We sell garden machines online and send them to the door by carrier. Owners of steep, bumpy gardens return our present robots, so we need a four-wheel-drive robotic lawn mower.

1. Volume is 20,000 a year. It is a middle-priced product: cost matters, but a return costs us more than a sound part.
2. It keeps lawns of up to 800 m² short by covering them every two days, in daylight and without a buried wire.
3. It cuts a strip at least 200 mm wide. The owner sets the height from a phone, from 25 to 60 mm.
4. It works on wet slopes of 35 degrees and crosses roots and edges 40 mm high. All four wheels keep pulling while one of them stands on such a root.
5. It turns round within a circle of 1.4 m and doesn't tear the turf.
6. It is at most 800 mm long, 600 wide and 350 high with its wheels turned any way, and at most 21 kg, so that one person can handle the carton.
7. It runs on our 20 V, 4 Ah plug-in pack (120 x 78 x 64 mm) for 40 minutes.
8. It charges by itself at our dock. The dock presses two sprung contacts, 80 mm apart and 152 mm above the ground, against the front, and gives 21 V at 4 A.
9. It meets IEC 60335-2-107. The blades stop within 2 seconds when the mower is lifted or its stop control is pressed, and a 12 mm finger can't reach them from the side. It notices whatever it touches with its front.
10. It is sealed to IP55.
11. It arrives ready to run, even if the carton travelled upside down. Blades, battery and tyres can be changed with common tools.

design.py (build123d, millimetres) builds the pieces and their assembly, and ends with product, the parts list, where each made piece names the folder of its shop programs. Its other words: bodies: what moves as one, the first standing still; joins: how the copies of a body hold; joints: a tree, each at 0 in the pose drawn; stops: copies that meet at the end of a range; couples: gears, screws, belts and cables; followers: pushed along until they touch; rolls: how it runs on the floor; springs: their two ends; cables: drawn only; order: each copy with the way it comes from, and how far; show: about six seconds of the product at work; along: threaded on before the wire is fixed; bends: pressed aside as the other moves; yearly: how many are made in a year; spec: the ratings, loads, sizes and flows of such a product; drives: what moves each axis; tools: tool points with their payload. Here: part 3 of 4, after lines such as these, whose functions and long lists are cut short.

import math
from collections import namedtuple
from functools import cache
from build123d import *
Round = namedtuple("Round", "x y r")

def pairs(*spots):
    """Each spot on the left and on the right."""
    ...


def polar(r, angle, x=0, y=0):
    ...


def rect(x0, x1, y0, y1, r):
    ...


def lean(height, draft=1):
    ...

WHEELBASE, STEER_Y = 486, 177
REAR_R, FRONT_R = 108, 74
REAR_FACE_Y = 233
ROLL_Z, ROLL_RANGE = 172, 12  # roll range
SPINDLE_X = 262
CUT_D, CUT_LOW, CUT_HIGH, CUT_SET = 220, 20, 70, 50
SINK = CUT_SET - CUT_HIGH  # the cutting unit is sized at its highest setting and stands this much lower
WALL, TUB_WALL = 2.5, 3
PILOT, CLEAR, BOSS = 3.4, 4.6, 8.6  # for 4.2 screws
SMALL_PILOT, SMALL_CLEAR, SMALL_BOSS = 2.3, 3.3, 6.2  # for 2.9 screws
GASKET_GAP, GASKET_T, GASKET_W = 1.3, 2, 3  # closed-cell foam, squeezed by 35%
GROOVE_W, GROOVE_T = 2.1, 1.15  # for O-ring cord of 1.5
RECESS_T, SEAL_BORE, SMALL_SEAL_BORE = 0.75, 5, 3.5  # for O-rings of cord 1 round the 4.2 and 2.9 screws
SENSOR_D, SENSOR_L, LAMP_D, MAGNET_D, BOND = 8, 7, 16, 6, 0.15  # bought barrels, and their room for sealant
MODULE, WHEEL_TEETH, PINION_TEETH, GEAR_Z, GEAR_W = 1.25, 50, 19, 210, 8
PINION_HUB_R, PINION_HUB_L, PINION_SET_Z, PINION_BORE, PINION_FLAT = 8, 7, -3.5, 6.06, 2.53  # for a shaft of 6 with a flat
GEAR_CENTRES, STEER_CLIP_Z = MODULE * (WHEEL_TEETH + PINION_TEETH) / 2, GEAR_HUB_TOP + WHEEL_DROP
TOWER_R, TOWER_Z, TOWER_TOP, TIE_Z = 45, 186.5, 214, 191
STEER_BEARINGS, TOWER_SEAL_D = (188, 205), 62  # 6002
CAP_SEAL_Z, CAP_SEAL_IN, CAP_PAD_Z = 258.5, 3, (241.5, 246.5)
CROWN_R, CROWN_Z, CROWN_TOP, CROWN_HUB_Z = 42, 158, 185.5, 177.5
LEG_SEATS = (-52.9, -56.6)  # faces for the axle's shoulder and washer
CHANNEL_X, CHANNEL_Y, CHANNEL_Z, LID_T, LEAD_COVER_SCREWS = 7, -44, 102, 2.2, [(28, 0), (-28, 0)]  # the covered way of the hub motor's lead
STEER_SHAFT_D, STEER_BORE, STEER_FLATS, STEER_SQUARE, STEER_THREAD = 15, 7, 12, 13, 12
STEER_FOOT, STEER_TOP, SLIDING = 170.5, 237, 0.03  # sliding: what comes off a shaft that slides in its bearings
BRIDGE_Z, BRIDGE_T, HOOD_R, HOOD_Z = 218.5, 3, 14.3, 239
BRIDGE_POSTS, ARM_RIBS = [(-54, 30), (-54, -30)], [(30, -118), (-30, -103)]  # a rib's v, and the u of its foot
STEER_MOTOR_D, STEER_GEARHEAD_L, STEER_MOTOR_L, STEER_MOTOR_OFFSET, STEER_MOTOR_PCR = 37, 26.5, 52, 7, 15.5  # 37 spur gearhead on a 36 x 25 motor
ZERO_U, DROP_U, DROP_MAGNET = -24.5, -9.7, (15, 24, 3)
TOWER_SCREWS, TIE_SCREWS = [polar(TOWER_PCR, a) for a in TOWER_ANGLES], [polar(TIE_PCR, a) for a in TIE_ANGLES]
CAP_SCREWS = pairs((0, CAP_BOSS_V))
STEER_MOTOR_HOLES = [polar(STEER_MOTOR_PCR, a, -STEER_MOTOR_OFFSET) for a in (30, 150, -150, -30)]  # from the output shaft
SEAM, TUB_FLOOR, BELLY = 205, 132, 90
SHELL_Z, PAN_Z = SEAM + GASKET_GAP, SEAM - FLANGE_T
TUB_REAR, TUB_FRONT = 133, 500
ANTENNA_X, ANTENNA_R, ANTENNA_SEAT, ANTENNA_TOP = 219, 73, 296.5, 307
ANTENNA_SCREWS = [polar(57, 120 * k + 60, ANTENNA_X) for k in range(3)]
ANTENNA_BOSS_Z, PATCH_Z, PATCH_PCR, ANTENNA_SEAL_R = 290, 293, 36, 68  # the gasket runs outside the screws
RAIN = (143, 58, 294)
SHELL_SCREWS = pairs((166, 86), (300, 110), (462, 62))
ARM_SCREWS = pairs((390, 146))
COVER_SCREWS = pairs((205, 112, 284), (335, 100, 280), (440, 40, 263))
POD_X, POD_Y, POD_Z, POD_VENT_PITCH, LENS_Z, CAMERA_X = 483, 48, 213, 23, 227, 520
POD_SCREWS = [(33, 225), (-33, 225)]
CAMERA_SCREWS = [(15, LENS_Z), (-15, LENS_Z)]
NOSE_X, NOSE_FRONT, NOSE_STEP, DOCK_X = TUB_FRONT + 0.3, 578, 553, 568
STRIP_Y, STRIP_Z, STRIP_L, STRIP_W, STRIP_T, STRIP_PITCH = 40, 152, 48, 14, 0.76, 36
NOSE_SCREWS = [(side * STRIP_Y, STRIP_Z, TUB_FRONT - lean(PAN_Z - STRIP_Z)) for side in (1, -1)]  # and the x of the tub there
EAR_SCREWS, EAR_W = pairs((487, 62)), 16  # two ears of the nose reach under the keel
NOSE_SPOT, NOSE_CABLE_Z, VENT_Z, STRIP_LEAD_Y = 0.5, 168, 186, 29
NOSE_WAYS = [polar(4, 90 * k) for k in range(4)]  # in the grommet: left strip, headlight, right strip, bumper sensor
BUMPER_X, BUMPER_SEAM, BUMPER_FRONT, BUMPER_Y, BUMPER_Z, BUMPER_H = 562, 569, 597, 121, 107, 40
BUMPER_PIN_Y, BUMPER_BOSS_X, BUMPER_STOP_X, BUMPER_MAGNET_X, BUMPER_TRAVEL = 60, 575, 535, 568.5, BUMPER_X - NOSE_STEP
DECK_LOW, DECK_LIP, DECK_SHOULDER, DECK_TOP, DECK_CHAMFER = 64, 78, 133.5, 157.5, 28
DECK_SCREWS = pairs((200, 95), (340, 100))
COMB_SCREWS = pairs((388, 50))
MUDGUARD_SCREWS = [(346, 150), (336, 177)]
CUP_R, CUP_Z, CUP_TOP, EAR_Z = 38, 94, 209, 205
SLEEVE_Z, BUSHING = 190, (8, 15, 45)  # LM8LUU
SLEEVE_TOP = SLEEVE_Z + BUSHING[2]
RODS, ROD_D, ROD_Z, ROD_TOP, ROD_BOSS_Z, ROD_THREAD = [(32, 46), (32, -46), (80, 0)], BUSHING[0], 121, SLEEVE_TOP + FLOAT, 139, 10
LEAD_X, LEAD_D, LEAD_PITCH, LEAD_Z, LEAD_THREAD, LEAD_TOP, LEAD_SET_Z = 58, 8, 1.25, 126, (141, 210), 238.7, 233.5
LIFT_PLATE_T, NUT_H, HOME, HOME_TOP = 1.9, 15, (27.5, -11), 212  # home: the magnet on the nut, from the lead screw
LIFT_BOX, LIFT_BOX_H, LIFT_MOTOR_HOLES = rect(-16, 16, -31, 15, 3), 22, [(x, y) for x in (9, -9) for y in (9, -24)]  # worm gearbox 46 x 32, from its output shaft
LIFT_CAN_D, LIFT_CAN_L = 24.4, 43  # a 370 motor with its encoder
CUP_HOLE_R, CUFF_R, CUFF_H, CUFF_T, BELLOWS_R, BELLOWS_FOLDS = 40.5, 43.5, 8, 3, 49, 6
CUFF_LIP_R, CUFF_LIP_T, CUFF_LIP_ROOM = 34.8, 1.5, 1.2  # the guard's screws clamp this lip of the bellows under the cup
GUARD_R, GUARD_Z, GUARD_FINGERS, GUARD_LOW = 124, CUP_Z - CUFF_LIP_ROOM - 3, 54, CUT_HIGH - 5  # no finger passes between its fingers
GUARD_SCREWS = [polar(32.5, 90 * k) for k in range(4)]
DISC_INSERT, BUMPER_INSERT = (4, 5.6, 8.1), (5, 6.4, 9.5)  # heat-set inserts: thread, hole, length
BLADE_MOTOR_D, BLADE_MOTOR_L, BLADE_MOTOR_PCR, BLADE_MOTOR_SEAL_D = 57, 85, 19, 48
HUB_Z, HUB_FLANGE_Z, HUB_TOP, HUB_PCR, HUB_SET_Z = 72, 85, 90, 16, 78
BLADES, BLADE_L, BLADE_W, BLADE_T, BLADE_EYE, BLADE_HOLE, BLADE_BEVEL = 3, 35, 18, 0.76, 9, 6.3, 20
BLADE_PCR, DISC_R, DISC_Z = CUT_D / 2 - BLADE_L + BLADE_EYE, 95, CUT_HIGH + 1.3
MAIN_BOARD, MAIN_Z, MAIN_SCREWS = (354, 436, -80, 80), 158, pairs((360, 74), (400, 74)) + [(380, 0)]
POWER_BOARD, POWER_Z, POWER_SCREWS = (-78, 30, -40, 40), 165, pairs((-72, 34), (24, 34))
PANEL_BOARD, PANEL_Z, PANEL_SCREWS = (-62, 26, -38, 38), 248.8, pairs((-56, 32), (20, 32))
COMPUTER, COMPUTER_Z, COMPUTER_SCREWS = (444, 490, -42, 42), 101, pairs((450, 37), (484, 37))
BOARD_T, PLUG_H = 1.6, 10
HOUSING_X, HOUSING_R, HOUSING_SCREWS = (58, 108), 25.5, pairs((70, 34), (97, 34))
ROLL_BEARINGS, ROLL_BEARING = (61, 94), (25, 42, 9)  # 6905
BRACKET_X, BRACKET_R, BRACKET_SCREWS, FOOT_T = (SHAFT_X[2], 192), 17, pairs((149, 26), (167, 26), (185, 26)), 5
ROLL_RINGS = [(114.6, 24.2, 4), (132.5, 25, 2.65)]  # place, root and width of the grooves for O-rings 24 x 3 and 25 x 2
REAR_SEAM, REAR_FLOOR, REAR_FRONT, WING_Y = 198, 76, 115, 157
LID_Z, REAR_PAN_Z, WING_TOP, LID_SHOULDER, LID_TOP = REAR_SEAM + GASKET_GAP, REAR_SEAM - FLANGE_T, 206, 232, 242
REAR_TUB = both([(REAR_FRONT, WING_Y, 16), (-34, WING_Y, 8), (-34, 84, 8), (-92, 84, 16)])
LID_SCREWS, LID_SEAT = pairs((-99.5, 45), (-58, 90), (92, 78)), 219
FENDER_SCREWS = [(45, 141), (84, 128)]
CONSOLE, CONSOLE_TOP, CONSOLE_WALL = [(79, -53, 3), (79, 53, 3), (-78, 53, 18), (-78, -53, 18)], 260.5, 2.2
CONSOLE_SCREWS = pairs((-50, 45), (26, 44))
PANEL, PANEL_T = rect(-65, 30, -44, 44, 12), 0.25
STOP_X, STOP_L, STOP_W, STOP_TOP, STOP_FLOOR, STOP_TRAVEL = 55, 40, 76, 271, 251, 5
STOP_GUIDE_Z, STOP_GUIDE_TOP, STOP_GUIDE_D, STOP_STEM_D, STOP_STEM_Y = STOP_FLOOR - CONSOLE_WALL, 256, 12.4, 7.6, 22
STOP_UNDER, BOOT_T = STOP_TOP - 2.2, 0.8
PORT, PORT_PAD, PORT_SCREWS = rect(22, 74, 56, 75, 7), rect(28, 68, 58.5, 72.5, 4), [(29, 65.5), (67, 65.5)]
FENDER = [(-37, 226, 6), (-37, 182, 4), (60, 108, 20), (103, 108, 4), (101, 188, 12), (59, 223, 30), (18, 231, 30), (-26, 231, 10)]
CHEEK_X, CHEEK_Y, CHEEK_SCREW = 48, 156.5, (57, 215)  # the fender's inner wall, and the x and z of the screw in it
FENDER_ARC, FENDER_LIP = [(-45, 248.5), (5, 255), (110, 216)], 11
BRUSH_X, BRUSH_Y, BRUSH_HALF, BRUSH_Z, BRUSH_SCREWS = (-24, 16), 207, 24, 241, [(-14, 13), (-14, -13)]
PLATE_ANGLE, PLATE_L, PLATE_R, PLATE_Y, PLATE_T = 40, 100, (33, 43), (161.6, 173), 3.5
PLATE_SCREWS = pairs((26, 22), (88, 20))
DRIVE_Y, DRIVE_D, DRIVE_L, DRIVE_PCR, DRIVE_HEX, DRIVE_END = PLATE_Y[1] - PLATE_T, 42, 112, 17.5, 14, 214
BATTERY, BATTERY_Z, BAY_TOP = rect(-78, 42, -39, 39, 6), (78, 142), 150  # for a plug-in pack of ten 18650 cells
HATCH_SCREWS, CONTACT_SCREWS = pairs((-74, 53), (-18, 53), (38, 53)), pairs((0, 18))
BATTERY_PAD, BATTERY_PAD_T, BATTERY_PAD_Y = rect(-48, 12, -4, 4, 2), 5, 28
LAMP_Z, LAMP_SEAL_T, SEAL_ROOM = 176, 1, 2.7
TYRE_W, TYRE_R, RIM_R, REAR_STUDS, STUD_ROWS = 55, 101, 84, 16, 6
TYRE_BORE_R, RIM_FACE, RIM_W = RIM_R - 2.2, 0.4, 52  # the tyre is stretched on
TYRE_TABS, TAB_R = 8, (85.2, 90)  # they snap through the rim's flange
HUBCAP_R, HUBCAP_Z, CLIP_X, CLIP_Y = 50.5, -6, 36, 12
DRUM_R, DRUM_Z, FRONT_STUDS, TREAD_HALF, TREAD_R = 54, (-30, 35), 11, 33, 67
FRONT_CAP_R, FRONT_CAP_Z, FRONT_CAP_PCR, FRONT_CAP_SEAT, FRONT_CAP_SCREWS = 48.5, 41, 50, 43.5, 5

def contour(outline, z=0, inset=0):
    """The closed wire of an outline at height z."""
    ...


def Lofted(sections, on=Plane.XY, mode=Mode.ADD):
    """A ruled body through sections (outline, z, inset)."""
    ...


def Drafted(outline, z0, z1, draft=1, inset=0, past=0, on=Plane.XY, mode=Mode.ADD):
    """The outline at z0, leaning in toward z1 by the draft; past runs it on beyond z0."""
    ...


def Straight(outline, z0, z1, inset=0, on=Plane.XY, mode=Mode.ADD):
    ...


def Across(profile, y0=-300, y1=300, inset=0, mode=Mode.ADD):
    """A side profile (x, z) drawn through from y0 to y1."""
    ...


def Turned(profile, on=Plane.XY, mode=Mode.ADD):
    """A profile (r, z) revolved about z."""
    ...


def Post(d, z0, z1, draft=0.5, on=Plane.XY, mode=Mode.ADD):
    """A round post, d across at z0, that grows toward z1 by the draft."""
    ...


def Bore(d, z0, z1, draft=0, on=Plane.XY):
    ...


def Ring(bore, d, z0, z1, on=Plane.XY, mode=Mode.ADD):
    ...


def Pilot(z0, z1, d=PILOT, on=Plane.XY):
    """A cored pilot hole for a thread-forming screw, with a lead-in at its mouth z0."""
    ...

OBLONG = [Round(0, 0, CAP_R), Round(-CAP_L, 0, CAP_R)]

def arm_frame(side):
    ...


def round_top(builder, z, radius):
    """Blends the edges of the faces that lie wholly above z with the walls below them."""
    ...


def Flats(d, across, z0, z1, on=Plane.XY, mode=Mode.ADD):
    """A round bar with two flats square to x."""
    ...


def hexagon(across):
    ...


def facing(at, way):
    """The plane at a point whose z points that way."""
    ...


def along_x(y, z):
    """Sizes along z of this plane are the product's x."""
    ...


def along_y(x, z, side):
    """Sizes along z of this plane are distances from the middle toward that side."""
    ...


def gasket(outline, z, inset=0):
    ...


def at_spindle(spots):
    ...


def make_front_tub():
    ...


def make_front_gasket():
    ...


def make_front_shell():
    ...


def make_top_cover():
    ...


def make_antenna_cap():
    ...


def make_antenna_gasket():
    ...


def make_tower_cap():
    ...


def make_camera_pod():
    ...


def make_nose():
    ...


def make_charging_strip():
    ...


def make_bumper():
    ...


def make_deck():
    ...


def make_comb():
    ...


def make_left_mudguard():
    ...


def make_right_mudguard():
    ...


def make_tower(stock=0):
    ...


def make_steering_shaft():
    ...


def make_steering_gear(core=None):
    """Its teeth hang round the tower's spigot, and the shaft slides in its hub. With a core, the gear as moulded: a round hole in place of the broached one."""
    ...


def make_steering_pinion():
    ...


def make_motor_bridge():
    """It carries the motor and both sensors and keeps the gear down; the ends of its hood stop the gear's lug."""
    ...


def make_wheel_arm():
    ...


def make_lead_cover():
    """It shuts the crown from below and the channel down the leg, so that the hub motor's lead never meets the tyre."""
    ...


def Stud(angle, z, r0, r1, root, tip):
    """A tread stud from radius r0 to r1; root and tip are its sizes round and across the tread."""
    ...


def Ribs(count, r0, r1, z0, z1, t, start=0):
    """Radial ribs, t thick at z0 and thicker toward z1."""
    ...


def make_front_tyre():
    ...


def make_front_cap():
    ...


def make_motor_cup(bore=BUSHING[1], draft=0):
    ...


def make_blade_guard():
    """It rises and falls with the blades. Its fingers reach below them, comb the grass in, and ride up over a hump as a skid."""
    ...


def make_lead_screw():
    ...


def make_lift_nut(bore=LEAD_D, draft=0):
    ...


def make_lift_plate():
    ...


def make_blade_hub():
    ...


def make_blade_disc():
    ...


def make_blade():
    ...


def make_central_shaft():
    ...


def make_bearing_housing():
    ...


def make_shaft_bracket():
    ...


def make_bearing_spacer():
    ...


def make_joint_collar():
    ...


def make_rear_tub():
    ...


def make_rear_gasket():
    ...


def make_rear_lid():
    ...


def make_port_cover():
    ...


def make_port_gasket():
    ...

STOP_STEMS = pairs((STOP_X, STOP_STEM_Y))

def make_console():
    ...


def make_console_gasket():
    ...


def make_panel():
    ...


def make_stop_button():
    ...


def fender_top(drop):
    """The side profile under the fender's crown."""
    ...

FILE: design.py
@cache
def fender_blank(side):
    screws = [(x, BRUSH_Y + y) for x, y in BRUSH_SCREWS]
    with BuildPart() as arch:
        Drafted(FENDER, WING_TOP, 260)
        add(fender_top(0), mode=Mode.INTERSECT)
        round_top(arch, WING_TOP + 5, 1.5)
        with BuildPart(mode=Mode.SUBTRACT):
            Drafted(FENDER, WING_TOP, 260, inset=WALL, past=1)
            add(fender_top(WALL), mode=Mode.INTERSECT)
            with Locations(*FENDER_SCREWS):
                Bore(BOSS - 0.4, WING_TOP, 260, 0.5)
            with Locations(*screws):
                Bore(SMALL_BOSS, BRUSH_Z + WALL, 260, 1)
            Drafted(rect(CHEEK_X, 110, CHEEK_Y, CHEEK_Y + 2.4, 0), WING_TOP, 260, -1, mode=Mode.SUBTRACT)
            with Locations((3, BRUSH_Y)):  # holds the brush down
                Bore(4, BRUSH_TOP, 260, 1)
        with BuildPart(mode=Mode.SUBTRACT):  # the wheel's arch
            add(fender_top(FENDER_LIP))
            Straight([(158, 190), (260, 190), (260, 260), (172, 260)], -60, 120, on=Plane.YZ, mode=Mode.INTERSECT)
        Across([(BRUSH_X[0] - 0.9, 235), (BRUSH_X[1] + 0.9, 235), (BRUSH_X[1] + 0.3, 250.2), (BRUSH_X[0] - 0.3, 250.2)], 224, 240, mode=Mode.SUBTRACT)
        for (x, y), depth in zip(FENDER_SCREWS, (39, 23)):
            with Locations((x, y)):
                Pilot(WING_TOP, WING_TOP + depth)
        with Locations(*screws):
            Pilot(BRUSH_Z + WALL, BRUSH_Z + 10.6, SMALL_PILOT)
        if side < 0:
            mirror(about=Plane.XZ, mode=Mode.REPLACE)
    return arch.part


def fender_pin(side):
    with BuildPart() as pin:
        Post(SMALL_CLEAR, CHEEK_Y - 1, CHEEK_Y + 3, 0.5, along_y(*CHEEK_SCREW, side))
        Post(10, CHEEK_Y + 1.6, 280, 0.5, along_y(*CHEEK_SCREW, side))
    return pin.part


def fender(side):
    with BuildPart() as arch:
        add(fender_blank(side))
        add(fender_pin(side), mode=Mode.SUBTRACT)
    return arch.part


def make_left_fender():
    return fender(1)


def make_right_fender():
    return fender(-1)


BRUSH, BRUSH_TOP = rect(-5, 11, -19, 19, 1), BRUSH_Z + 4


def make_brush_holder():
    top = 250
    with BuildPart() as holder:
        Drafted(rect(*BRUSH_X, -BRUSH_HALF + 1, BRUSH_HALF - 1, 2), BRUSH_Z, top)
        Straight([(-20.4, BRUSH_Z + WALL), (20.4, BRUSH_Z + WALL), (20.7, top + 1), (-20.7, top + 1)], -40, 40, on=Plane.YZ, mode=Mode.SUBTRACT)
        Straight(BRUSH, BRUSH_Z - 1, BRUSH_TOP, -0.15, mode=Mode.SUBTRACT)
        with Locations(*BRUSH_SCREWS):
            Bore(SMALL_CLEAR, BRUSH_Z - 1, BRUSH_Z + 4, 0.5)
    return holder.part


def make_drive_plate():
    (y0, y1), outline = PLATE_Y, [Round(PLATE_L, 0, PLATE_R[1]), Round(0, 0, PLATE_R[0])]
    with BuildPart() as plate:
        Drafted(outline, y0, y1, 2)
        round_top(plate, y0 + 1, 3)
        with Locations((PLATE_L - 12, 0)):
            Turned([(8, y1 - 1), (13, y1 - 1), (11.5, y1 + 1.5, 1), (9.5, y1 + 1.5, 1)])
        Drafted(outline, y0, DRIVE_Y, 2, WALL, 1, mode=Mode.SUBTRACT)
        Bore(25.1, DRIVE_Y - 1, y1 + 1, 0.5)
        with Locations(*PLATE_SCREWS):
            Bore(CLEAR, DRIVE_Y - 1, y1 + 1, 0.5)
        with PolarLocations(DRIVE_PCR, 4):
            Bore(4.4, DRIVE_Y - 1, y1 + 1, 0.5)
    return plate.part


HATCH, HATCH_Z, HATCH_GASKET = rect(-88, 52, -61, 61, 8), REAR_FLOOR - GASKET_GAP, -5


def make_battery_hatch():
    with BuildPart() as hatch:
        Drafted(HATCH, HATCH_Z, HATCH_Z - WALL - 5, 1.5)
        Drafted(HATCH, HATCH_Z - WALL, HATCH_Z - WALL - 6, -1.5, WALL, mode=Mode.SUBTRACT)
        with Locations(*HATCH_SCREWS):
            Post(BOSS, REAR_FLOOR, HATCH_Z - 1, 2)
            Bore(CLEAR, HATCH_Z - 4, REAR_FLOOR + 1, 0.5)
        with BuildPart():  # a lip that locates the gasket
            Drafted(BATTERY, HATCH_Z, HATCH_Z + 0.9, 2, HATCH_GASKET - 1.8, 1)
            Drafted(BATTERY, HATCH_Z - 1, HATCH_Z + 2, -2, HATCH_GASKET, mode=Mode.SUBTRACT)
    return hatch.part


def make_hatch_gasket():
    return gasket(BATTERY, HATCH_Z, HATCH_GASKET)


def make_battery_pad():
    with BuildPart() as pad:
        Straight(BATTERY_PAD, HATCH_Z, HATCH_Z + BATTERY_PAD_T)
    return pad.part


# ---------------------------------------------------------------- rear wheels


CLIPS = [(side * CLIP_X, k * CLIP_Y, side) for side in (1, -1) for k in (1, -1)]
DISH_Z, SOCKET_Z = -15, DRIVE_END - REAR_FACE_Y


def make_rear_rim():
    w, r, t = RIM_W, RIM_R, TUB_WALL
    with BuildPart() as rim:
        Turned([(3.3, DISH_Z), (45.5, DISH_Z), (47.5, HUBCAP_Z), (HUBCAP_R + 1, HUBCAP_Z), (62, -9, 6), (66.5, -9, 2), (68.8, RIM_FACE - 0.6), (69.5, RIM_FACE), (r - 1, RIM_FACE), (r - 0.4, RIM_FACE - 0.6), (r + 0.4, t - w), (95, t - w), (95.2, -w),
                (r - 2.4, -w), (r - 3.3, -t), (71.3, -t), (68.8, -12, 4), (62, -12, 8), (50, HUBCAP_Z - t), (48, DISH_Z - t), (12.2, DISH_Z - t), (11.4, -48), (3.3, -48)])
        with PolarLocations(0, 10):
            add(rim_rib())
        for k in (1, -1):  # lugs to each side of four ribs of the tyre
            with PolarLocations(0, 4), Locations((0, 3.4 * k)):
                Drafted(rect(r - 1, r + 6, -1.1, 1.1, 0), -12, 1 - w, -0.5)
        with PolarLocations(0, TYRE_TABS, 180 / TYRE_TABS):
            Drafted(rect(TAB_R[0] - 0.3, TAB_R[1] + 1.4, -1.5, 1.5, 0.6), -w - 1, t - w + 1, -1, mode=Mode.SUBTRACT)
        Lofted([(hexagon(DRIVE_HEX + 0.1), -49, -0.15), (hexagon(DRIVE_HEX + 0.1), SOCKET_Z, 0.02)], mode=Mode.SUBTRACT)
        for x, y, side in CLIPS:
            Drafted(rect(*sorted((x - side * 5, x + side * 1.2)), y - 4.6, y + 4.6, 0.8), DISH_Z - 4, DISH_Z + 1, -1, mode=Mode.SUBTRACT)
    return rim.part


@cache
def rim_rib():
    with BuildPart() as rib:
        Drafted(rect(10, RIM_R - 2, -0.8, 0.8, 0), -44, -1, -0.6)
        Across([(9, -50), (RIM_R, -50), (RIM_R, -2), (70, -2), (67, -10.5), (50, -8), (47, DISH_Z - 1.5), (9, DISH_Z - 1.5)], -5, 5, mode=Mode.INTERSECT)
    return rib.part


def make_rear_tyre():
    w, r, hook = RIM_W - TUB_WALL, TYRE_R, -RIM_W - 0.2
    with BuildPart() as tyre:
        Turned([(TYRE_BORE_R + 0.1, -4), (r - 5.4, -4, 2), (r - 4.7, -TYRE_W), (r, -TYRE_W), (r, -0.8), (r - 0.8, 0), (TYRE_BORE_R, 0)])
        Ribs(REAR_STUDS, TYRE_BORE_R + 0.8, r - 3.5, -w, -3, 2.4)
        with PolarLocations(0, TYRE_TABS, 180 / TYRE_TABS):  # barbed tabs on every other rib
            Across([(TAB_R[0], 1 - w), (TAB_R[0], hook), (TAB_R[0] - 1.6, hook), (TAB_R[0] - 1.6, hook - 0.7), (TAB_R[0] + 0.5, -TYRE_W), (TAB_R[1], -TYRE_W), (TAB_R[1], 1 - w)], -1.1, 1.1)
        studs = []
        for row in range(STUD_ROWS):
            studs += [Stud(90 + (k + row % 2 / 2) * 360 / REAR_STUDS, -5.5 - 8.85 * row, r - 1.5, REAR_R, (12.5, 8.6), (6, 5)) for k in range(REAR_STUDS)]
        add(studs)
    return tyre.part


@cache
def hub_cap_blank():
    r, z, t = HUBCAP_R, HUBCAP_Z, 2.2
    dimple = [Round(48, 0, 6.5), Round(34, 0, 6)]
    with BuildPart() as cap:
        Turned([(0, z), (r, z), (r - 0.04, z + 2.2), (41, z + 8, 4), (20, z + 9, 200), (0, z + 9)])
        with BuildPart(mode=Mode.SUBTRACT):
            Turned([(0, z - 1), (r - t, z - 1), (r - t - 0.2, z + 0.9), (40.3, z + 8 - t, 2), (20, z + 9 - t, 200), (0, z + 9 - t)])
            with PolarLocations(0, 5, -90):
                Drafted(dimple, z + 4.6 - t, z + 12, -8, -t, mode=Mode.SUBTRACT)
        for x, y, side in CLIPS:  # clips with a lead-in; a slide cuts their barbs, at 45 degrees so that the cap can be prised off
            rows = ((-0.6, 0.3, 3.7, DISH_Z - 8), (-0.7, 2, 3.8, DISH_Z - 4.2), (-1.4, 2.2, 4.1, z + 6.8))
            Lofted([(rect(*sorted((x + side * a, x + side * b)), y - half, y + half, 0), top, 0) for a, b, half, top in rows])
        with PolarLocations(0, 5, -90):
            Drafted(dimple, z + 4.6, z + 12, -8, mode=Mode.SUBTRACT)
    return cap.part


def hub_cap_slide(side):
    with BuildPart() as slide:
        rows = ((CLIP_X + 1, 0.15), (CLIP_X + 2.4, -1.25), (100, -1.25))
        Lofted([(rect(-20, 20, DISH_Z - TUB_WALL + z, HUBCAP_Z - 0.5, 0), side * x, -lean(x - CLIP_X - 1, 0.5)) for x, z in rows], Plane.YZ)
    return slide.part


def make_hub_cap():
    with BuildPart() as cap:
        add(hub_cap_blank())
        add([hub_cap_slide(1), hub_cap_slide(-1)], mode=Mode.SUBTRACT)
    return cap.part


# ---------------------------------------------------------------- circuit boards, bare


def board(size, holes):
    with BuildPart() as plate:
        Straight(rect(*size, 0), 0, BOARD_T)
        with Locations(*holes):
            Bore(3.2, -1, 3)
    return plate.part


def make_main_board():
    return board(MAIN_BOARD, MAIN_SCREWS)


def make_power_board():
    return board(POWER_BOARD, POWER_SCREWS)


def make_panel_board():
    return board(PANEL_BOARD, PANEL_SCREWS)


# ---------------------------------------------------------------- springs and bought parts, to their catalogue sizes

BUMPER_SPRING = dict(wire=0.8, outer=9, active_coils=7, free_length=27, fitted_length=BUMPER_BOSS_X - NOSE_STEP)
STOP_SPRING = dict(wire=0.9, outer=17, active_coils=3.5, free_length=23, fitted_length=STOP_UNDER - STOP_FLOOR - BOOT_T)


def round_part(profile):
    with BuildPart() as part:
        Turned(profile)
    return part.part


def tube(bore, d, z0, z1):
    return round_part([(bore / 2, z0), (d / 2, z0), (d / 2, z1), (bore / 2, z1)])


def make_bumper_spring():
    return tube(BUMPER_SPRING["outer"] - 2 * BUMPER_SPRING["wire"], BUMPER_SPRING["outer"], 0, BUMPER_SPRING["fitted_length"])


def make_stop_spring():
    return tube(STOP_SPRING["outer"] - 2 * STOP_SPRING["wire"], STOP_SPRING["outer"], 0, STOP_SPRING["fitted_length"])


@cache
def tapping(d, length):
    r, h = 0.95 * d, 0.83 * d
    return round_part([(0, -length), (0.1 * d, -length), (d / 2, 0.8 * d - length), (d / 2, 0), (r, 0), (r, 0.55 * h), (0.62 * d, h), (0, h)])


@cache
def screw(d, length, head, height, crown):
    """A machine screw: crown is the diameter of its head's top."""
    return round_part([(0, -length), (0.39 * d, -length), (d / 2, 0.12 * d - length), (d / 2, 0), (head / 2, 0), (head / 2, 0.3 * height), (crown / 2, height), (0, height)])


def button_screw(length):
    with BuildPart() as button:  # ISO 7380 M4
        add(screw(4, length, 7.6, 2.2, 3.1))
        Straight(hexagon(2.5), 0.7, 3, mode=Mode.SUBTRACT)
    return button.part


def pan_screw(length):
    return screw(3, length, 5.6, 2.4, 3.2)  # ISO 7045 M3


def countersunk_screw(length):
    return round_part([(0, -length), (1.5, -length), (1.5, -1.86), (3.36, 0), (0, 0)])  # ISO 10642 M3


def set_screw(d, length):
    return round_part([(0, -length), (0.39 * d, -length), (d / 2, 0.12 * d - length), (d / 2, 0), (0, 0)])


def shoulder_screw(thread, length, shoulder, height, head, head_height):
    """Its shoulder bears on z = 0."""
    return round_part([(0, -length), (thread / 2, -length), (thread / 2, 0), (shoulder / 2, 0), (shoulder / 2, height), (head / 2, height), (head / 2, height + head_height - 0.5), (head / 2 - 1, height + head_height), (0, height + head_height)])


def make_nut(d, across, height, collar=0):
    """collar: the height of a lock nut's ring."""
    with BuildPart() as nut:
        Straight(hexagon(across), 0, height)
        if collar:
            Post(across - 1.1, height, height + collar, -15)
        Bore(d, -1, height + collar + 1)
    return nut.part


def make_cap_seal():
    path = contour(OBLONG, CAP_SEAL_Z, CAP_SEAL_IN)
    with BuildPart() as ring:
        with BuildSketch(Plane(path @ 0, z_dir=path % 0)):
            Circle(1)
        sweep(path=path)
    return ring.part


CUFF_BORES, CUFF_Z = (0.975 * CUP_R, 0.975 * CUFF_R), (CUP_Z + SINK, TUB_FLOOR - CUFF_H)  # the lower and the upper cuff: radius and lower edge


def make_bellows():
    """Its cuffs are stretched onto the tub's collar and the motor cup. A band clamps the upper one, the guard the lip of the lower."""
    (low, high), top, foot, lip, t = CUFF_BORES, CUFF_Z[1] - 0.5, CUFF_Z[0] + CUFF_H, CUFF_Z[0] - CUFF_LIP_T, 0.8
    folds = [(BELLOWS_R - t if k % 2 else CUP_HOLE_R, foot + 1 + k * (top - foot - 2) / (2 * BELLOWS_FOLDS - 1)) for k in range(2 * BELLOWS_FOLDS)]
    inside = [(CUFF_LIP_R, lip), (CUFF_LIP_R, CUFF_Z[0]), (low, CUFF_Z[0]), (low, foot), *((r, z + t / 2) for r, z in folds[:1]), *folds[1:-1], (BELLOWS_R - t, top - 1.6), (high, top), (high, TUB_FLOOR)]
    return round_part([*inside, (high + CUFF_T, TUB_FLOOR), (high + CUFF_T, top + 0.5), *((r + t, z) for r, z in reversed(folds[1:])), (CUP_HOLE_R + 1.4, foot + 1), (low + CUFF_T, foot), (low + CUFF_T, lip)])


def make_cuff_clamp():
    """A stepless ear clamp, closed on the upper cuff; the ear points to the rear."""
    r = CUFF_BORES[1] + CUFF_T - 0.3
    with BuildPart() as clamp:
        Ring(2 * r, 2 * r + 1.2, 0.5, 7.5)
        Straight(rect(-r - 3.5, -r - 0.3, -4, 4, 1), 0.5, 7.5)
    return clamp.part


def make_stop_boot():
    """The spring clamps its flange; its cuffs are stretched by 6% onto the guide and the stem."""
    post, stem, top = STOP_GUIDE_D / 2 - 0.35, STOP_STEM_D / 2 - 0.1, STOP_GUIDE_TOP - STOP_FLOOR + 0.5
    inside = [(post, top), *((post if k % 2 else 4.6, top + 1.8 * (k + 1)) for k in range(4)), (stem, top + 9.3), (stem, STOP_UNDER - STOP_FLOOR)]
    return round_part([(post, 0), *inside, *((r + BOOT_T, z) for r, z in reversed(inside)), (post + BOOT_T, BOOT_T), (9, BOOT_T), (9, 0)])


def insert(thread, hole, length):
    """A heat-set insert at the root of its knurls; its face lies at z = 0"""
    return tube(thread, hole + 0.05, -length, 0)

def magnet(height):
    return round_part([(0, 0), (MAGNET_D / 2, 0), (MAGNET_D / 2, height), (0, height)])


def make_guide_rod():
    return round_part([(0, ROD_Z + ROD_THREAD + 1), (2, ROD_Z + ROD_THREAD), (2, ROD_Z), (ROD_D / 2 - 0.5, ROD_Z), (ROD_D / 2, ROD_Z + 0.5),
                       (ROD_D / 2, ROD_TOP - 0.5), (ROD_D / 2 - 0.5, ROD_TOP), (2, ROD_TOP), (2, ROD_TOP - ROD_THREAD), (0, ROD_TOP - ROD_THREAD - 1)])


def make_o_ring(bore, cord):
    with BuildPart() as ring:
        Torus((bore + cord) / 2, cord / 2)
    return ring.part


def circlip(bore, d, t):
    with BuildPart() as clip:
        Ring(bore, d, 0, t)
        Straight(rect(0, d, -1.5, 1.5, 0), -1, t + 1, mode=Mode.SUBTRACT)
    return clip.part


def motor_case(d, length, pilot, shaft, holes, thread, depth):
    """A motor that stands on its flange at z = 0, with its pilot below and a bore for its shaft."""
    with BuildPart() as case:
        Turned([(shaft / 2 + 0.02, -2), (pilot / 2, -2), (pilot / 2, 0), (d / 2, 0), (d / 2, length - 1), (d / 2 - 1, length), (0, length), (0, 20), (shaft / 2 + 0.02, 20)])
        with Locations(*holes):
            Bore(thread, -1, depth)
    return case.part


def make_steering_motor():
    """It stands on its flange at z = 0, about its output shaft, which is off its middle."""
    r, step, top = STEER_MOTOR_D / 2, STEER_GEARHEAD_L, STEER_MOTOR_L
    with BuildPart() as case:
        with Locations((-STEER_MOTOR_OFFSET, 0)):
            Turned([(0, 0), (r, 0), (r, step), (r - 0.5, step), (r - 0.5, top - 1), (r - 1.5, top), (0, top)])
        Post(12, -2, 1, 0)
        Bore(6.04, -3, 20)
        with Locations(*STEER_MOTOR_HOLES):
            Bore(3, -1, 7)
    return case.part


def make_lift_motor():
    """It lies on its gearbox at z = 0, about its output shaft."""
    end = -LIFT_BOX[0][1]
    with BuildPart() as case:
        Straight(LIFT_BOX, 0, LIFT_BOX_H)
        Post(LIFT_CAN_D, end - 1, end + LIFT_CAN_L, 0, along_y(0, LIFT_CAN_D / 2 + 0.3, -1))
        Bore(6.04, -1, 20)
        with Locations(*LIFT_MOTOR_HOLES):
            Bore(3, -1, 6)
    return case.part


def motor_shaft(d, out, flat=0):
    with BuildPart() as shaft:
        Post(d, -out, 19.9, 0)
        if flat:
            Straight(rect(d / 2 - 0.5, d, -d, d, 0), -out - 1, flat - out, mode=Mode.SUBTRACT)
    return shaft.part


def tapped(holes, d, pitch, z0, z1):
    return [{"male": False, "d": d, "pitch": pitch, "from": [x, y, z0], "to": [x, y, z1]} for x, y in holes]


BLADE_MOTOR_HOLES = [polar(BLADE_MOTOR_PCR, 45 + 90 * k) for k in range(4)]
DRIVE_HOLES = [polar(DRIVE_PCR, 90 * k) for k in range(4)]
DRUM_HOLES = [polar(FRONT_CAP_PCR, 90 + 360 * k / FRONT_CAP_SCREWS) for k in range(FRONT_CAP_SCREWS)]
AXLE_END, LEAD_Y, SOCKET_TOP = LEG_SEATS[1] - 19, CHANNEL_Y - 2.5, FRONT_R + 20


def make_blade_rotor():
    """The blade motor's shaft: a shoulder and a flat for the hub, and an M4 thread in its end."""
    with BuildPart() as rotor:
        Post(9.99, HUB_TOP, CUP_Z + 22.9, 0)
        Post(7.99, HUB_Z + 0.5, HUB_TOP, 0)
        Straight(rect(3.495, 8, -8, 8, 0), HUB_Z, HUB_SET_Z + 5, mode=Mode.SUBTRACT)
        Bore(4, HUB_Z, HUB_Z + 11)
    return rotor.part


def make_drive_output():
    """The rear gearmotor's output, in the wheel's frame: a hexagon of 14 with an M6 thread in its end."""
    with BuildPart() as output:
        Post(17, DRIVE_Y - REAR_FACE_Y - 19.9, -48.5, 0)
        Straight(hexagon(DRIVE_HEX), -49, SOCKET_Z)
        Bore(6, SOCKET_Z - 16, SOCKET_Z + 1)
    return output.part


def make_hub_motor_stator():
    with BuildPart() as stator:
        Turned([(0, LEG_SEATS[0]), (12, LEG_SEATS[0]), (12, -33), (30, -33), (30, 25), (0, 25)])
        Flats(12, 10, AXLE_END, LEG_SEATS[0] + 1)
        Post(8, 0, SOCKET_TOP - FRONT_R, 0, along_y(0, LEAD_Y, 1))  # sealed socket for the lead
    return stator.part


def make_hub_motor_rotor():
    with BuildPart() as rotor:
        Turned([(30.02, DRUM_Z[0]), (DRUM_R, DRUM_Z[0]), (DRUM_R, DRUM_Z[1] - 0.8), (DRUM_R - 0.8, DRUM_Z[1]), (0, DRUM_Z[1]), (0, 25.1), (30.02, 25.1)])
        with Locations(*DRUM_HOLES):
            Bore(4, DRUM_Z[1] - 11, DRUM_Z[1] + 1)
    return rotor.part


def grommet(hole, flange, ways=(), d=0):
    """A rubber plug for a hole, with a way for each cable; its flange bears on z = 0."""
    with BuildPart() as plug:
        Turned([(0, -5), (hole / 2 - 0.3, -5), (0.52 * hole, -4), (0.52 * hole, 0), (flange / 2, 0), (flange / 2, 1.5), (0, 1.5)])
        for way in ways:
            with Locations(way):
                Bore(d, -6, 2)
    return plug.part


def make_hall_sensor():
    r, z = SENSOR_D / 2, SENSOR_L
    return round_part([(0, 0), (r, 0), (r, z), (r + 1.5, z), (r + 1.5, z + 2), (3, z + 2), (3, z + 4), (0, z + 4)])


def make_lamp():
    return round_part([(0, -10), (LAMP_D / 2, -10), (LAMP_D / 2, 0), (9.5, 0), (9.5, 2), (6, 3.5), (0, 3.5)])


def make_rain_sensor():
    with BuildPart() as sensor:
        Turned([(0, -9), (SENSOR_D / 2, -9), (SENSOR_D / 2, 0), (9, 0), (9, 3), (8, 4), (0, 4)])
        with GridLocations(0, 7, 1, 2):
            Post(2.5, 3, 6.5, 0)
    return sensor.part


def make_receiver():
    with BuildPart() as receiver:
        Post(84, -BOARD_T, 0, 0)
        Straight(rect(-20, 20, -20, 20, 3), -8, 8)
        with PolarLocations(PATCH_PCR, 3):
            Bore(3.2, -3, 1)
    return receiver.part


def make_camera():
    with BuildPart() as camera:
        Straight(rect(-19, 19, -9, 9, 1), -BOARD_T, 0)
        Turned([(0, -5), (7, -5), (7, 17), (6, 18), (0, 18.5)])
        with Locations(*[(y, 0) for y, _ in CAMERA_SCREWS]):
            Bore(3.2, -3, 1)
    return camera.part


def make_computer():
    x0, x1, y0, y1 = COMPUTER
    with BuildPart() as computer:
        Straight(rect(*COMPUTER, 3), 0, 2)
        Straight(rect(x0 + 2, x1 - 2, y0 + 11, y1 - 11, 1), 1, 12)
        with Locations(((x0 + x1) / 2, 0)), GridLocations(0, 6, 1, 8):
            Straight(rect(-20, 20, -1, 1, 0), 11, 24)
        with Locations(*COMPUTER_SCREWS):
            Bore(3.2, -1, 3)
    return computer.part


def Blades(mode):
    """The pack's three contacts: plus, thermistor and minus."""
    with GridLocations(0, 12, 1, 3):
        Straight(rect(-6, 6, -0.5, 0.5, 0), BATTERY_Z[1] - 8, BATTERY_Z[1] + 1, mode=mode)


def make_battery():
    with BuildPart() as pack:
        Straight(BATTERY, *BATTERY_Z)
        Blades(Mode.SUBTRACT)
        with Locations((BATTERY[0][0] - 60, 0)), GridLocations(32, 0, 2, 1):  # finger pockets to each side of its grip
            Straight(rect(-11, 11, -20, 20, 6), BATTERY_Z[0] - 1, BATTERY_Z[0] + 18, mode=Mode.SUBTRACT)
    return pack.part


def make_battery_contacts():
    with BuildPart() as block:
        Straight(rect(-16, 16, -25, 25, 2), BATTERY_Z[1], BAY_TOP)
        Blades(Mode.ADD)
        Post(11, BAY_TOP - 1, BAY_TOP + 4, 0)
        with Locations(*CONTACT_SCREWS):
            Bore(3, BAY_TOP - 6.5, BAY_TOP + 1)
    return block.part


def make_stop_switch():
    return round_part([(0, -26), (5.4, -26), (5.4, -11), (6, -10), (6, 0), (7.5, 0), (7.5, 2), (4.5, 2), (4.5, 10), (3.03, 10), (3.03, -9), (0, -9)])


def make_brush():
    with BuildPart() as brush:
        Straight(BRUSH, BRUSH_Z - 1, BRUSH_TOP - 1)
        Straight(rect(-7, 13, -19.5, 19.5, 1), BRUSH_Z + WALL, BRUSH_TOP)
        for x0, x1 in ((-4, 2.5), (6, 10)):
            Lofted([(rect(x0 + 1, x1 - 0.5, -18, 18, 0), 2 * REAR_R + 0.5, 0), (rect(x0, x1, -18, 18, 0), BRUSH_Z, 0)])
    return brush.part


# ---------------------------------------------------------------- places

SIDES = (1, -1)  # copy 1 is on the left, copy 2 on the right
UP, DOWN, FORWARD, BACK = (0, 0, 1), (0, 0, -1), (1, 0, 0), (-1, 0, 0)
SPINDLE, CUTTER = Pos(SPINDLE_X, 0), Pos(SPINDLE_X, 0, SINK)
ROLL_AXIS = along_x(0, ROLL_Z).location
LIFT_TOP, STEER_MOTOR_Z = ROD_TOP + LIFT_PLATE_T, BRIDGE_Z + BRIDGE_T


def put(at, way=UP):
    return facing(at, way).location


def from_above(spots, z):
    return [put((x, y, z)) for x, y, *_ in spots]


def from_below(spots, z):
    return [put((x, y, z), DOWN) for x, y, *_ in spots]


def wheel_frame(x, y, z, side):
    return Plane((x, side * y, z), x_dir=(-side, 0, 0), z_dir=(0, side, 0)).location


ARM_FRAMES = [arm_frame(side) for side in SIDES]
FRONT_WHEELS = [wheel_frame(WHEELBASE, STEER_Y, FRONT_R, side) for side in SIDES]
REAR_WHEELS = [wheel_frame(0, REAR_FACE_Y, REAR_R, side) for side in SIDES]
DRIVE_PLATES = [Plane((0, 0, REAR_R), x_dir=(math.cos(math.radians(PLATE_ANGLE)), 0, math.sin(math.radians(PLATE_ANGLE))), z_dir=(0, side, 0)).location for side in SIDES]
BLADE_PINS = [CUTTER * Rot(0, 0, 360 * k / BLADES) * Pos(BLADE_PCR, 0) for k in range(BLADES)]
PINION = Pos(-GEAR_CENTRES, 0, GEAR_Z) * Rot(0, 0, 180 / PINION_TEETH)
LEAD = SPINDLE * Pos(LEAD_X, 0) * Rot(0, 0, 90)
LAMP_WAY = (-math.cos(math.radians(1)), 0, -math.sin(math.radians(1)))  # square to the rear tub's wall, which has 1 degree of draft
LAMP_SEAT = put((REAR_TUB[3][0] + lean(REAR_PAN_Z - LAMP_Z), 0, LAMP_Z), LAMP_WAY)
ARM_PLACES = [Pos(WHEELBASE, side * STEER_Y) * Rot(0, 0, 90 - 90 * side) for side in SIDES]
STRIP_SCREWS = [(side * STRIP_Y + k * STRIP_PITCH / 2, STRIP_Z) for side in SIDES for k in (1, -1)]


def copies(piece, *places):
    """The piece at every product of the lists of places."""
    spots = [Location()]
    for more in places:
        spots = [a * b for a in spots for b in more]
    return [spot * piece for spot in spots]


if __name__ == "__main__":
    hall_sensor, lamp = make_hall_sensor(), make_lamp()
    roll_seats = [ROLL_AXIS * Pos(0, 0, x) for x in ROLL_BEARINGS]
    steer_seats = [Pos(0, 0, z) for z in STEER_BEARINGS]
    assembly = Compound(children=[
        Location() * make_front_tub(),  # Front tub-1
        Location() * make_front_gasket(),  # Front gasket-1
        Location() * make_front_shell(),  # Front shell-1
        *copies(tapping(4.2, 16), from_below(SHELL_SCREWS, SHELL_Z - TUB_WALL)),  # Shell screw
        *copies(tapping(4.2, 19), from_below(ARM_SCREWS, PAN_Z)),  # Arm screw
        *copies(tapping(4.2, 32), ARM_FRAMES, from_below(TIE_SCREWS, TIE_Z)),  # Tie screw
        Location() * make_top_cover(),  # Top cover-1
        *copies(make_o_ring(SEAL_BORE, 1), [Pos(x, y, z - RECESS_T / 2) for x, y, z in COVER_SCREWS]),  # Cover screw seal
        *copies(tapping(4.2, 13), [put((x, y, z - WALL), DOWN) for x, y, z in COVER_SCREWS]),  # Cover screw
        Pos(ANTENNA_X, 0) * make_antenna_gasket(),  # Antenna gasket-1
        Pos(ANTENNA_X, 0) * make_antenna_cap(),  # Antenna cap-1
        *copies(tapping(4.2, 13), from_below(ANTENNA_SCREWS, ANTENNA_BOSS_Z - WALL)),  # Antenna screw
        Pos(ANTENNA_X, 0, PATCH_Z) * make_receiver(),  # Satellite receiver-1
        *copies(tapping(2.9, 9.5), from_below([polar(PATCH_PCR, 120 * k, ANTENNA_X) for k in range(3)], PATCH_Z - BOARD_T)),  # Receiver screw
        Pos(RAIN) * make_rain_sensor(),  # Rain sensor-1
        *copies(make_cap_seal(), ARM_FRAMES),  # Cap seal
        *copies(make_tower_cap(), ARM_FRAMES),  # Tower cap
        *copies(make_o_ring(SMALL_SEAL_BORE, 1), ARM_FRAMES, from_above(CAP_SCREWS, CAP_PAD_Z[1] - RECESS_T / 2)),  # Cap screw seal
        *copies(tapping(2.9, 13), ARM_FRAMES, from_below(CAP_SCREWS, CAP_PAD_Z[0])),  # Tower cap screw
        Location() * make_camera_pod(),  # Camera pod-1
        *copies(tapping(4.2, 13), [put((POD_X - 3.12, y, z), BACK) for y, z in POD_SCREWS]),  # Pod screw
        put((CAMERA_X, 0, LENS_Z), FORWARD) * make_camera(),  # Camera-1
        *copies(tapping(2.9, 9.5), [put((CAMERA_X - BOARD_T, y, z), BACK) for y, z in CAMERA_SCREWS]),  # Camera screw
        put((POD_X - 0.55, 0, LENS_Z), FORWARD) * grommet(14, 18, [(0, 0)], 3),  # Camera grommet-1
        put((TUB_FRONT - lean(PAN_Z - NOSE_CABLE_Z), 0, NOSE_CABLE_Z), FORWARD) * grommet(16, 20, NOSE_WAYS, 2.5),  # Nose grommet-1
        put((TUB_FRONT - lean(PAN_Z - VENT_Z), 0, VENT_Z), FORWARD) * grommet(8, 12),  # Vent-1
        Location() * make_nose(),  # Nose-1
        *copies(tapping(4.2, 16), [put((x - TUB_WALL - 0.04, y, z), BACK) for y, z, x in NOSE_SCREWS]),  # Nose screw
        *copies(tapping(4.2, 16), from_below(EAR_SCREWS, BELLY - WALL)),  # Ear screw
        *copies(make_charging_strip(), [put((DOCK_X, side * STRIP_Y, STRIP_Z), FORWARD) for side in SIDES]),  # Charging strip
        *copies(tapping(2.9, 9.5), [put((DOCK_X + STRIP_T, y, z), FORWARD) for y, z in STRIP_SCREWS]),  # Strip screw
        put((DOCK_X, 0, STRIP_Z), FORWARD) * lamp,  # Headlight-1
        Location() * make_bumper(),  # Bumper-1
        *copies(insert(*BUMPER_INSERT), [put((BUMPER_BOSS_X, side * BUMPER_PIN_Y, BUMPER_Z), BACK) for side in SIDES]),  # Bumper insert
        *copies(shoulder_screw(5, 8, 6, BUMPER_BOSS_X - BUMPER_STOP_X, 10, 4.5), [put((BUMPER_BOSS_X, side * BUMPER_PIN_Y, BUMPER_Z), BACK) for side in SIDES]),  # Bumper pin
        *copies(make_bumper_spring(), [put((NOSE_STEP, side * BUMPER_PIN_Y, BUMPER_Z), FORWARD) for side in SIDES]),  # Bumper spring
        put((BUMPER_MAGNET_X, 0, BUMPER_Z), BACK) * tube(3.3, 12, 0, 3),  # Bumper magnet-1
        put((BUMPER_MAGNET_X - 3, 0, BUMPER_Z), BACK) * tapping(2.9, 13),  # Magnet screw-1
        put((NOSE_STEP, 0, BUMPER_Z), BACK) * hall_sensor,  # Bumper sensor-1
        Location() * make_deck(),  # Deck-1
        *copies(tapping(4.2, 16), from_below(DECK_SCREWS, TUB_FLOOR - WALL)),  # Deck screw
        Location() * make_comb(),  # Comb-1
        *copies(tapping(4.2, 19), from_below(COMB_SCREWS, TUB_FLOOR - 2 * WALL)),  # Comb screw
        Location() * make_left_mudguard(),  # Left mudguard-1
        Location() * make_right_mudguard(),  # Right mudguard-1
        *copies(tapping(4.2, 13), from_below(pairs(*MUDGUARD_SCREWS), DECK_TOP - WALL)),  # Mudguard screw
        Pos(0, 0, MAIN_Z) * make_main_board(),  # Main board-1
        *copies(tapping(2.9, 9.5), from_above(MAIN_SCREWS, MAIN_Z + BOARD_T)),  # Main board screw
        Pos(0, 0, COMPUTER_Z) * make_computer(),  # Vision computer-1
        *copies(tapping(2.9, 9.5), from_above(COMPUTER_SCREWS, COMPUTER_Z + 2)),  # Computer screw
        *copies(make_tower(), ARM_FRAMES),  # Tower
        *copies(make_o_ring(TOWER_SEAL_D, 1.5), ARM_FRAMES, [Pos(0, 0, PAN_Z - GROOVE_T / 2)]),  # Tower seal
        *copies(tapping(4.2, 13), ARM_FRAMES, from_above(TOWER_SCREWS, PAN_Z + TUB_WALL)),  # Tower screw
        *copies(tube(20.5, 32, 0, 9), ARM_FRAMES, steer_seats),  # Steering bearing outer
        *copies(tube(15, 20.4, 0, 9), ARM_FRAMES, steer_seats),  # Steering bearing inner
        *copies(make_steering_shaft(), ARM_FRAMES),  # Steering shaft
        *copies(make_steering_gear(), ARM_FRAMES),  # Steering gear
        *copies(magnet(2), ARM_FRAMES, [Pos(ZERO_U, 0, GEAR_Z + GEAR_W - 2)]),  # Steering magnet
        *copies(circlip(14.3, 19.5, 1), ARM_FRAMES, [Pos(0, 0, STEER_CLIP_Z)]),  # Steering circlip
        *copies(tube(*DROP_MAGNET[:2], -DROP_MAGNET[2], 0), ARM_FRAMES, [Pos(0, 0, STEER_TOP)]),  # Drop magnet
        *copies(make_motor_bridge(), ARM_FRAMES),  # Motor bridge
        *copies(tapping(4.2, 16), ARM_FRAMES, from_above(BRIDGE_POSTS, STEER_MOTOR_Z)),  # Bridge screw
        *copies(hall_sensor, ARM_FRAMES, [Pos(ZERO_U, 0, BRIDGE_Z)]),  # Steering sensor
        *copies(hall_sensor, ARM_FRAMES, [Pos(DROP_U, 0, HOOD_Z)]),  # Drop sensor
        *copies(make_steering_motor(), ARM_FRAMES, [Pos(-GEAR_CENTRES, 0, STEER_MOTOR_Z)]),  # Steering motor
        *copies(motor_shaft(5.98, STEER_MOTOR_Z - GEAR_Z + PINION_HUB_L, 16), ARM_FRAMES, [PINION * Pos(0, 0, STEER_MOTOR_Z - GEAR_Z)]),  # Steering motor output
        *copies(countersunk_screw(8), ARM_FRAMES, [Pos(-GEAR_CENTRES, 0)], from_below(STEER_MOTOR_HOLES, BRIDGE_Z)),  # Steering motor screw
        *copies(make_steering_pinion(), ARM_FRAMES, [PINION]),  # Steering pinion
        *copies(set_screw(4, 5), ARM_FRAMES, [PINION * put((7.49, 0, PINION_SET_Z), FORWARD)]),  # Pinion set screw
        *copies(grommet(STEER_BORE, 10, [(0, 0)], 4), ARM_FRAMES, [Pos(0, 0, STEER_TOP)]),  # Steering grommet
        *copies(make_wheel_arm(), ARM_PLACES),  # Wheel arm
        *copies(make_nut(STEER_THREAD, 18, 6), ARM_PLACES, [put((0, 0, CROWN_HUB_Z), DOWN)]),  # Arm nut
        *copies(make_lead_cover(), ARM_PLACES),  # Lead cover
        *copies(button_screw(8), ARM_PLACES, from_below(LEAD_COVER_SCREWS, CROWN_Z)),  # Lead cover screw
        *copies(make_hub_motor_stator(), FRONT_WHEELS),  # Hub motor stator
        *copies(make_hub_motor_rotor(), FRONT_WHEELS),  # Hub motor rotor
        *copies(tube(13, 24, 0, 2.5), FRONT_WHEELS, [put((0, 0, LEG_SEATS[1]), DOWN)]),  # Axle washer
        *copies(make_nut(12, 18, 10.8, 3.6), FRONT_WHEELS, [put((0, 0, LEG_SEATS[1] - 2.5), DOWN)]),  # Axle nut
        *copies(make_front_tyre(), FRONT_WHEELS),  # Front tyre
        *copies(make_front_cap(), FRONT_WHEELS),  # Front cap
        *copies(button_screw(16), FRONT_WHEELS, from_above(DRUM_HOLES, FRONT_CAP_SEAT)),  # Front cap screw
        SPINDLE * make_bellows(),  # Bellows-1
        Pos(SPINDLE_X, 0, CUFF_Z[1]) * make_cuff_clamp(),  # Cuff clamp-1
        *copies(make_guide_rod(), [Pos(p) for p in at_spindle(RODS)]),  # Guide rod
        *copies(button_screw(10), from_below(at_spindle(RODS), ROD_Z - TUB_WALL)),  # Rod screw
        LEAD * make_lead_screw(),  # Lead screw-1
        CUTTER * Pos(LEAD_X, 0) * make_lift_nut(),  # Lift nut-1
        CUTTER * Pos(LEAD_X + HOME[0], HOME[1], HOME_TOP - 3) * magnet(3),  # Home magnet-1
        SPINDLE * Pos(LEAD_X, 0, LEAD_TOP) * tube(6.4, 12, 0, 1.6),  # Thrust washer-1
        SPINDLE * Pos(0, 0, ROD_TOP) * make_lift_plate(),  # Lift plate-1
        *copies(button_screw(10), from_above(at_spindle(RODS), LIFT_TOP)),  # Lift plate screw
        SPINDLE * Pos(LEAD_X, 0, LIFT_TOP) * make_lift_motor(),  # Lift motor-1
        LEAD * Pos(0, 0, LIFT_TOP) * motor_shaft(5.98, 14, 10),  # Lift motor output-1
        *copies(pan_screw(6), [SPINDLE * Pos(LEAD_X, 0)], from_below(LIFT_MOTOR_HOLES, ROD_TOP)),  # Lift motor screw
        LEAD * put((6.49, 0, LEAD_SET_Z), FORWARD) * set_screw(3, 4),  # Lead set screw-1
        CUTTER * make_motor_cup(),  # Motor cup-1
        *copies(tube(ROD_D + SLIDING, BUSHING[1] - 0.02, SLEEVE_Z, SLEEVE_TOP), [CUTTER], from_above(RODS[:2], 0)),  # Ball bushing
        CUTTER * make_blade_guard(),  # Blade guard-1
        *copies(tapping(2.9, 13), [CUTTER], from_below(GUARD_SCREWS, GUARD_Z)),  # Guard screw
        CUTTER * Pos(0, 0, CUP_Z + 3) * motor_case(BLADE_MOTOR_D, BLADE_MOTOR_L, 22, 10, BLADE_MOTOR_HOLES, 4, 9),  # Blade motor-1
        CUTTER * make_blade_rotor(),  # Blade motor rotor-1
        CUTTER * Pos(0, 0, CUP_Z + 3 - GROOVE_T / 2) * make_o_ring(BLADE_MOTOR_SEAL_D, 1.5),  # Blade motor seal-1
        *copies(button_screw(10), [CUTTER], from_below(BLADE_MOTOR_HOLES, CUP_Z)),  # Blade motor screw
        CUTTER * make_blade_hub(),  # Blade hub-1
        CUTTER * put((8.495, 0, HUB_SET_Z), FORWARD) * set_screw(4, 5),  # Hub set screw-1
        CUTTER * put((0, 0, HUB_Z), DOWN) * tube(4.3, 12, 0, 1),  # Hub washer-1
        CUTTER * put((0, 0, HUB_Z - 1), DOWN) * button_screw(10),  # Hub screw-1
        CUTTER * make_blade_disc(),  # Blade disc-1
        *copies(button_screw(8), [CUTTER], from_below([polar(HUB_PCR, 60 + 120 * k) for k in range(3)], HUB_FLANGE_Z - 3)),  # Disc screw
        *copies(insert(*DISC_INSERT), BLADE_PINS, [put((0, 0, DISC_Z), DOWN)]),  # Disc insert
        *copies(make_blade(), BLADE_PINS, [Pos(0, 0, CUT_HIGH)]),  # Blade
        *copies(shoulder_screw(4, 7, 6, DISC_Z - CUT_HIGH, 11, 2.4), BLADE_PINS, [put((0, 0, DISC_Z), DOWN)]),  # Blade screw
        Pos(0, 0, ROLL_Z) * make_shaft_bracket(),  # Shaft bracket-1
        *copies(tapping(4.2, 19), from_above(BRACKET_SCREWS, ROLL_Z + FOOT_T)),  # Bracket screw
        ROLL_AXIS * make_central_shaft(),  # Central shaft-1
        ROLL_AXIS * Pos(0, 0, ROLL_RINGS[0][0]) * make_o_ring(24, 3),  # Joint seal-1
        ROLL_AXIS * Pos(0, 0, ROLL_RINGS[1][0]) * make_o_ring(25, 2),  # Shaft seal-1
        ROLL_AXIS * make_joint_collar(),  # Joint collar-1
        *copies(tube(ROLL_BEARING[0], 30.4, 0, ROLL_BEARING[2]), roll_seats),  # Joint bearing inner
        *copies(tube(30.5, ROLL_BEARING[1], 0, ROLL_BEARING[2]), roll_seats),  # Joint bearing outer
        roll_seats[0] * Pos(0, 0, ROLL_BEARING[2]) * make_bearing_spacer(),  # Bearing spacer-1
        roll_seats[1] * Pos(0, 0, ROLL_BEARING[2]) * circlip(37.5, 44.5, 1.75),  # Housing circlip-1
        *copies(circlip(23.9, 30, 1.2), [ROLL_AXIS * Pos(0, 0, x) for x in (ROLL_BEARINGS[0] - 1.2, BRACKET_X[1])]),  # Shaft circlip
        Pos(0, 0, ROLL_Z) * make_bearing_housing(),  # Bearing housing-1
        *copies(tapping(4.2, 19), from_above(HOUSING_SCREWS, ROLL_Z + FOOT_T)),  # Housing screw
        Location() * make_rear_tub(),  # Rear tub-1
        Location() * make_rear_gasket(),  # Rear gasket-1
        Location() * make_rear_lid(),  # Rear lid-1
        *copies(tapping(4.2, 16), from_below(LID_SCREWS, LID_SEAT - TUB_WALL)),  # Lid screw
        LAMP_SEAT * tube(LAMP_D, 19, 0, LAMP_SEAL_T),  # Lamp seal-1
        LAMP_SEAT * Pos(0, 0, 0.8 * LAMP_SEAL_T) * lamp,  # Rear lamp-1
        LAMP_SEAT * put((0, 0, -TUB_WALL), DOWN) * make_nut(LAMP_D, 19, 4),  # Lamp nut-1
        Location() * make_port_gasket(),  # Port gasket-1
        Location() * make_port_cover(),  # Port cover-1
        *copies(tapping(2.9, 9.5), from_above(PORT_SCREWS, LID_TOP + 2)),  # Port screw
        Location() * make_console_gasket(),  # Console gasket-1
        Location() * make_console(),  # Console-1
        *copies(tapping(4.2, 13), from_below(CONSOLE_SCREWS, LID_TOP - WALL)),  # Console screw
        Pos(0, 0, CONSOLE_TOP - PANEL_T) * make_panel(),  # Panel-1
        Pos(0, 0, PANEL_Z) * make_panel_board(),  # Panel board-1
        *copies(tapping(2.9, 9.5), from_below(PANEL_SCREWS, PANEL_Z)),  # Panel board screw
        Location() * make_stop_button(),  # Stop button-1
        *copies(make_stop_boot(), from_above(STOP_STEMS, STOP_FLOOR)),  # Stop boot
        *copies(make_stop_spring(), from_above(STOP_STEMS, STOP_FLOOR + BOOT_T)),  # Stop spring
        *copies(tube(5.3, 10, 0, 1), from_below(STOP_STEMS, STOP_GUIDE_Z)),  # Stop washer
        *copies(tapping(4.2, 13), from_below(STOP_STEMS, STOP_GUIDE_Z - 1)),  # Stop screw
        Pos(STOP_X, 0, STOP_FLOOR) * make_stop_switch(),  # Stop switch-1
        put((STOP_X, 0, STOP_FLOOR - CONSOLE_WALL), DOWN) * make_nut(12, 18, 6),  # Switch nut-1
        Pos(STOP_X, 0, STOP_FLOOR) * round_part([(0, STOP_TRAVEL - 9), (3, STOP_TRAVEL - 9), (3, STOP_UNDER - STOP_FLOOR), (0, STOP_UNDER - STOP_FLOOR)]),  # Stop switch plunger-1
        Location() * make_left_fender(),  # Left fender-1
        Location() * make_right_fender(),  # Right fender-1
        *copies(tapping(4.2, 22), from_below(pairs(*FENDER_SCREWS), LID_Z - TUB_WALL)),  # Fender screw
        *copies(tapping(2.9, 9.5), [along_y(*CHEEK_SCREW, side).offset(CHEEK_Y + 1.6).location for side in SIDES]),  # Cheek screw
        *copies(make_brush_holder(), [Pos(0, side * BRUSH_Y) for side in SIDES]),  # Brush holder
        *copies(make_brush(), [Pos(0, side * BRUSH_Y) for side in SIDES]),  # Brush
        *copies(tapping(2.9, 9.5), [Pos(0, side * BRUSH_Y) for side in SIDES], from_below(BRUSH_SCREWS, BRUSH_Z)),  # Brush screw
        Pos(0, 0, POWER_Z) * make_power_board(),  # Power board-1
        *copies(tapping(2.9, 9.5), from_above(POWER_SCREWS, POWER_Z + BOARD_T)),  # Power board screw
        Location() * make_battery_contacts(),  # Battery contacts-1
        *copies(pan_screw(8), from_above(CONTACT_SCREWS, BAY_TOP + TUB_WALL)),  # Contact screw
        Location() * make_battery(),  # Battery-1
        Location() * make_hatch_gasket(),  # Hatch gasket-1
        *copies(make_battery_pad(), [Pos(0, side * BATTERY_PAD_Y) for side in SIDES]),  # Battery pad
        Location() * make_battery_hatch(),  # Battery hatch-1
        *copies(tapping(4.2, 16), from_below(HATCH_SCREWS, HATCH_Z - WALL)),  # Hatch screw
        *copies(make_drive_plate(), DRIVE_PLATES),  # Drive plate
        *copies(tapping(4.2, 13), DRIVE_PLATES, from_above(PLATE_SCREWS, PLATE_Y[1])),  # Plate screw
        *copies(motor_case(DRIVE_D, DRIVE_L, 25, 17, DRIVE_HOLES, 4, 9), DRIVE_PLATES, [put((0, 0, DRIVE_Y), DOWN)]),  # Rear motor
        *copies(button_screw(10), DRIVE_PLATES, from_above(DRIVE_HOLES, PLATE_Y[1])),  # Rear motor screw
        *copies(make_o_ring(DRIVE_D, 2), DRIVE_PLATES, [Pos(0, 0, DRIVE_Y - SEAL_ROOM / 2)]),  # Rear motor seal
        *copies(make_drive_output(), REAR_WHEELS),  # Rear motor output
        *copies(make_rear_rim(), REAR_WHEELS),  # Rear rim
        *copies(make_rear_tyre(), REAR_WHEELS),  # Rear tyre

        *copies(tube(6.4, 12, 0, 1.6), REAR_WHEELS, [Pos(0, 0, DISH_Z)]),  # Wheel washer
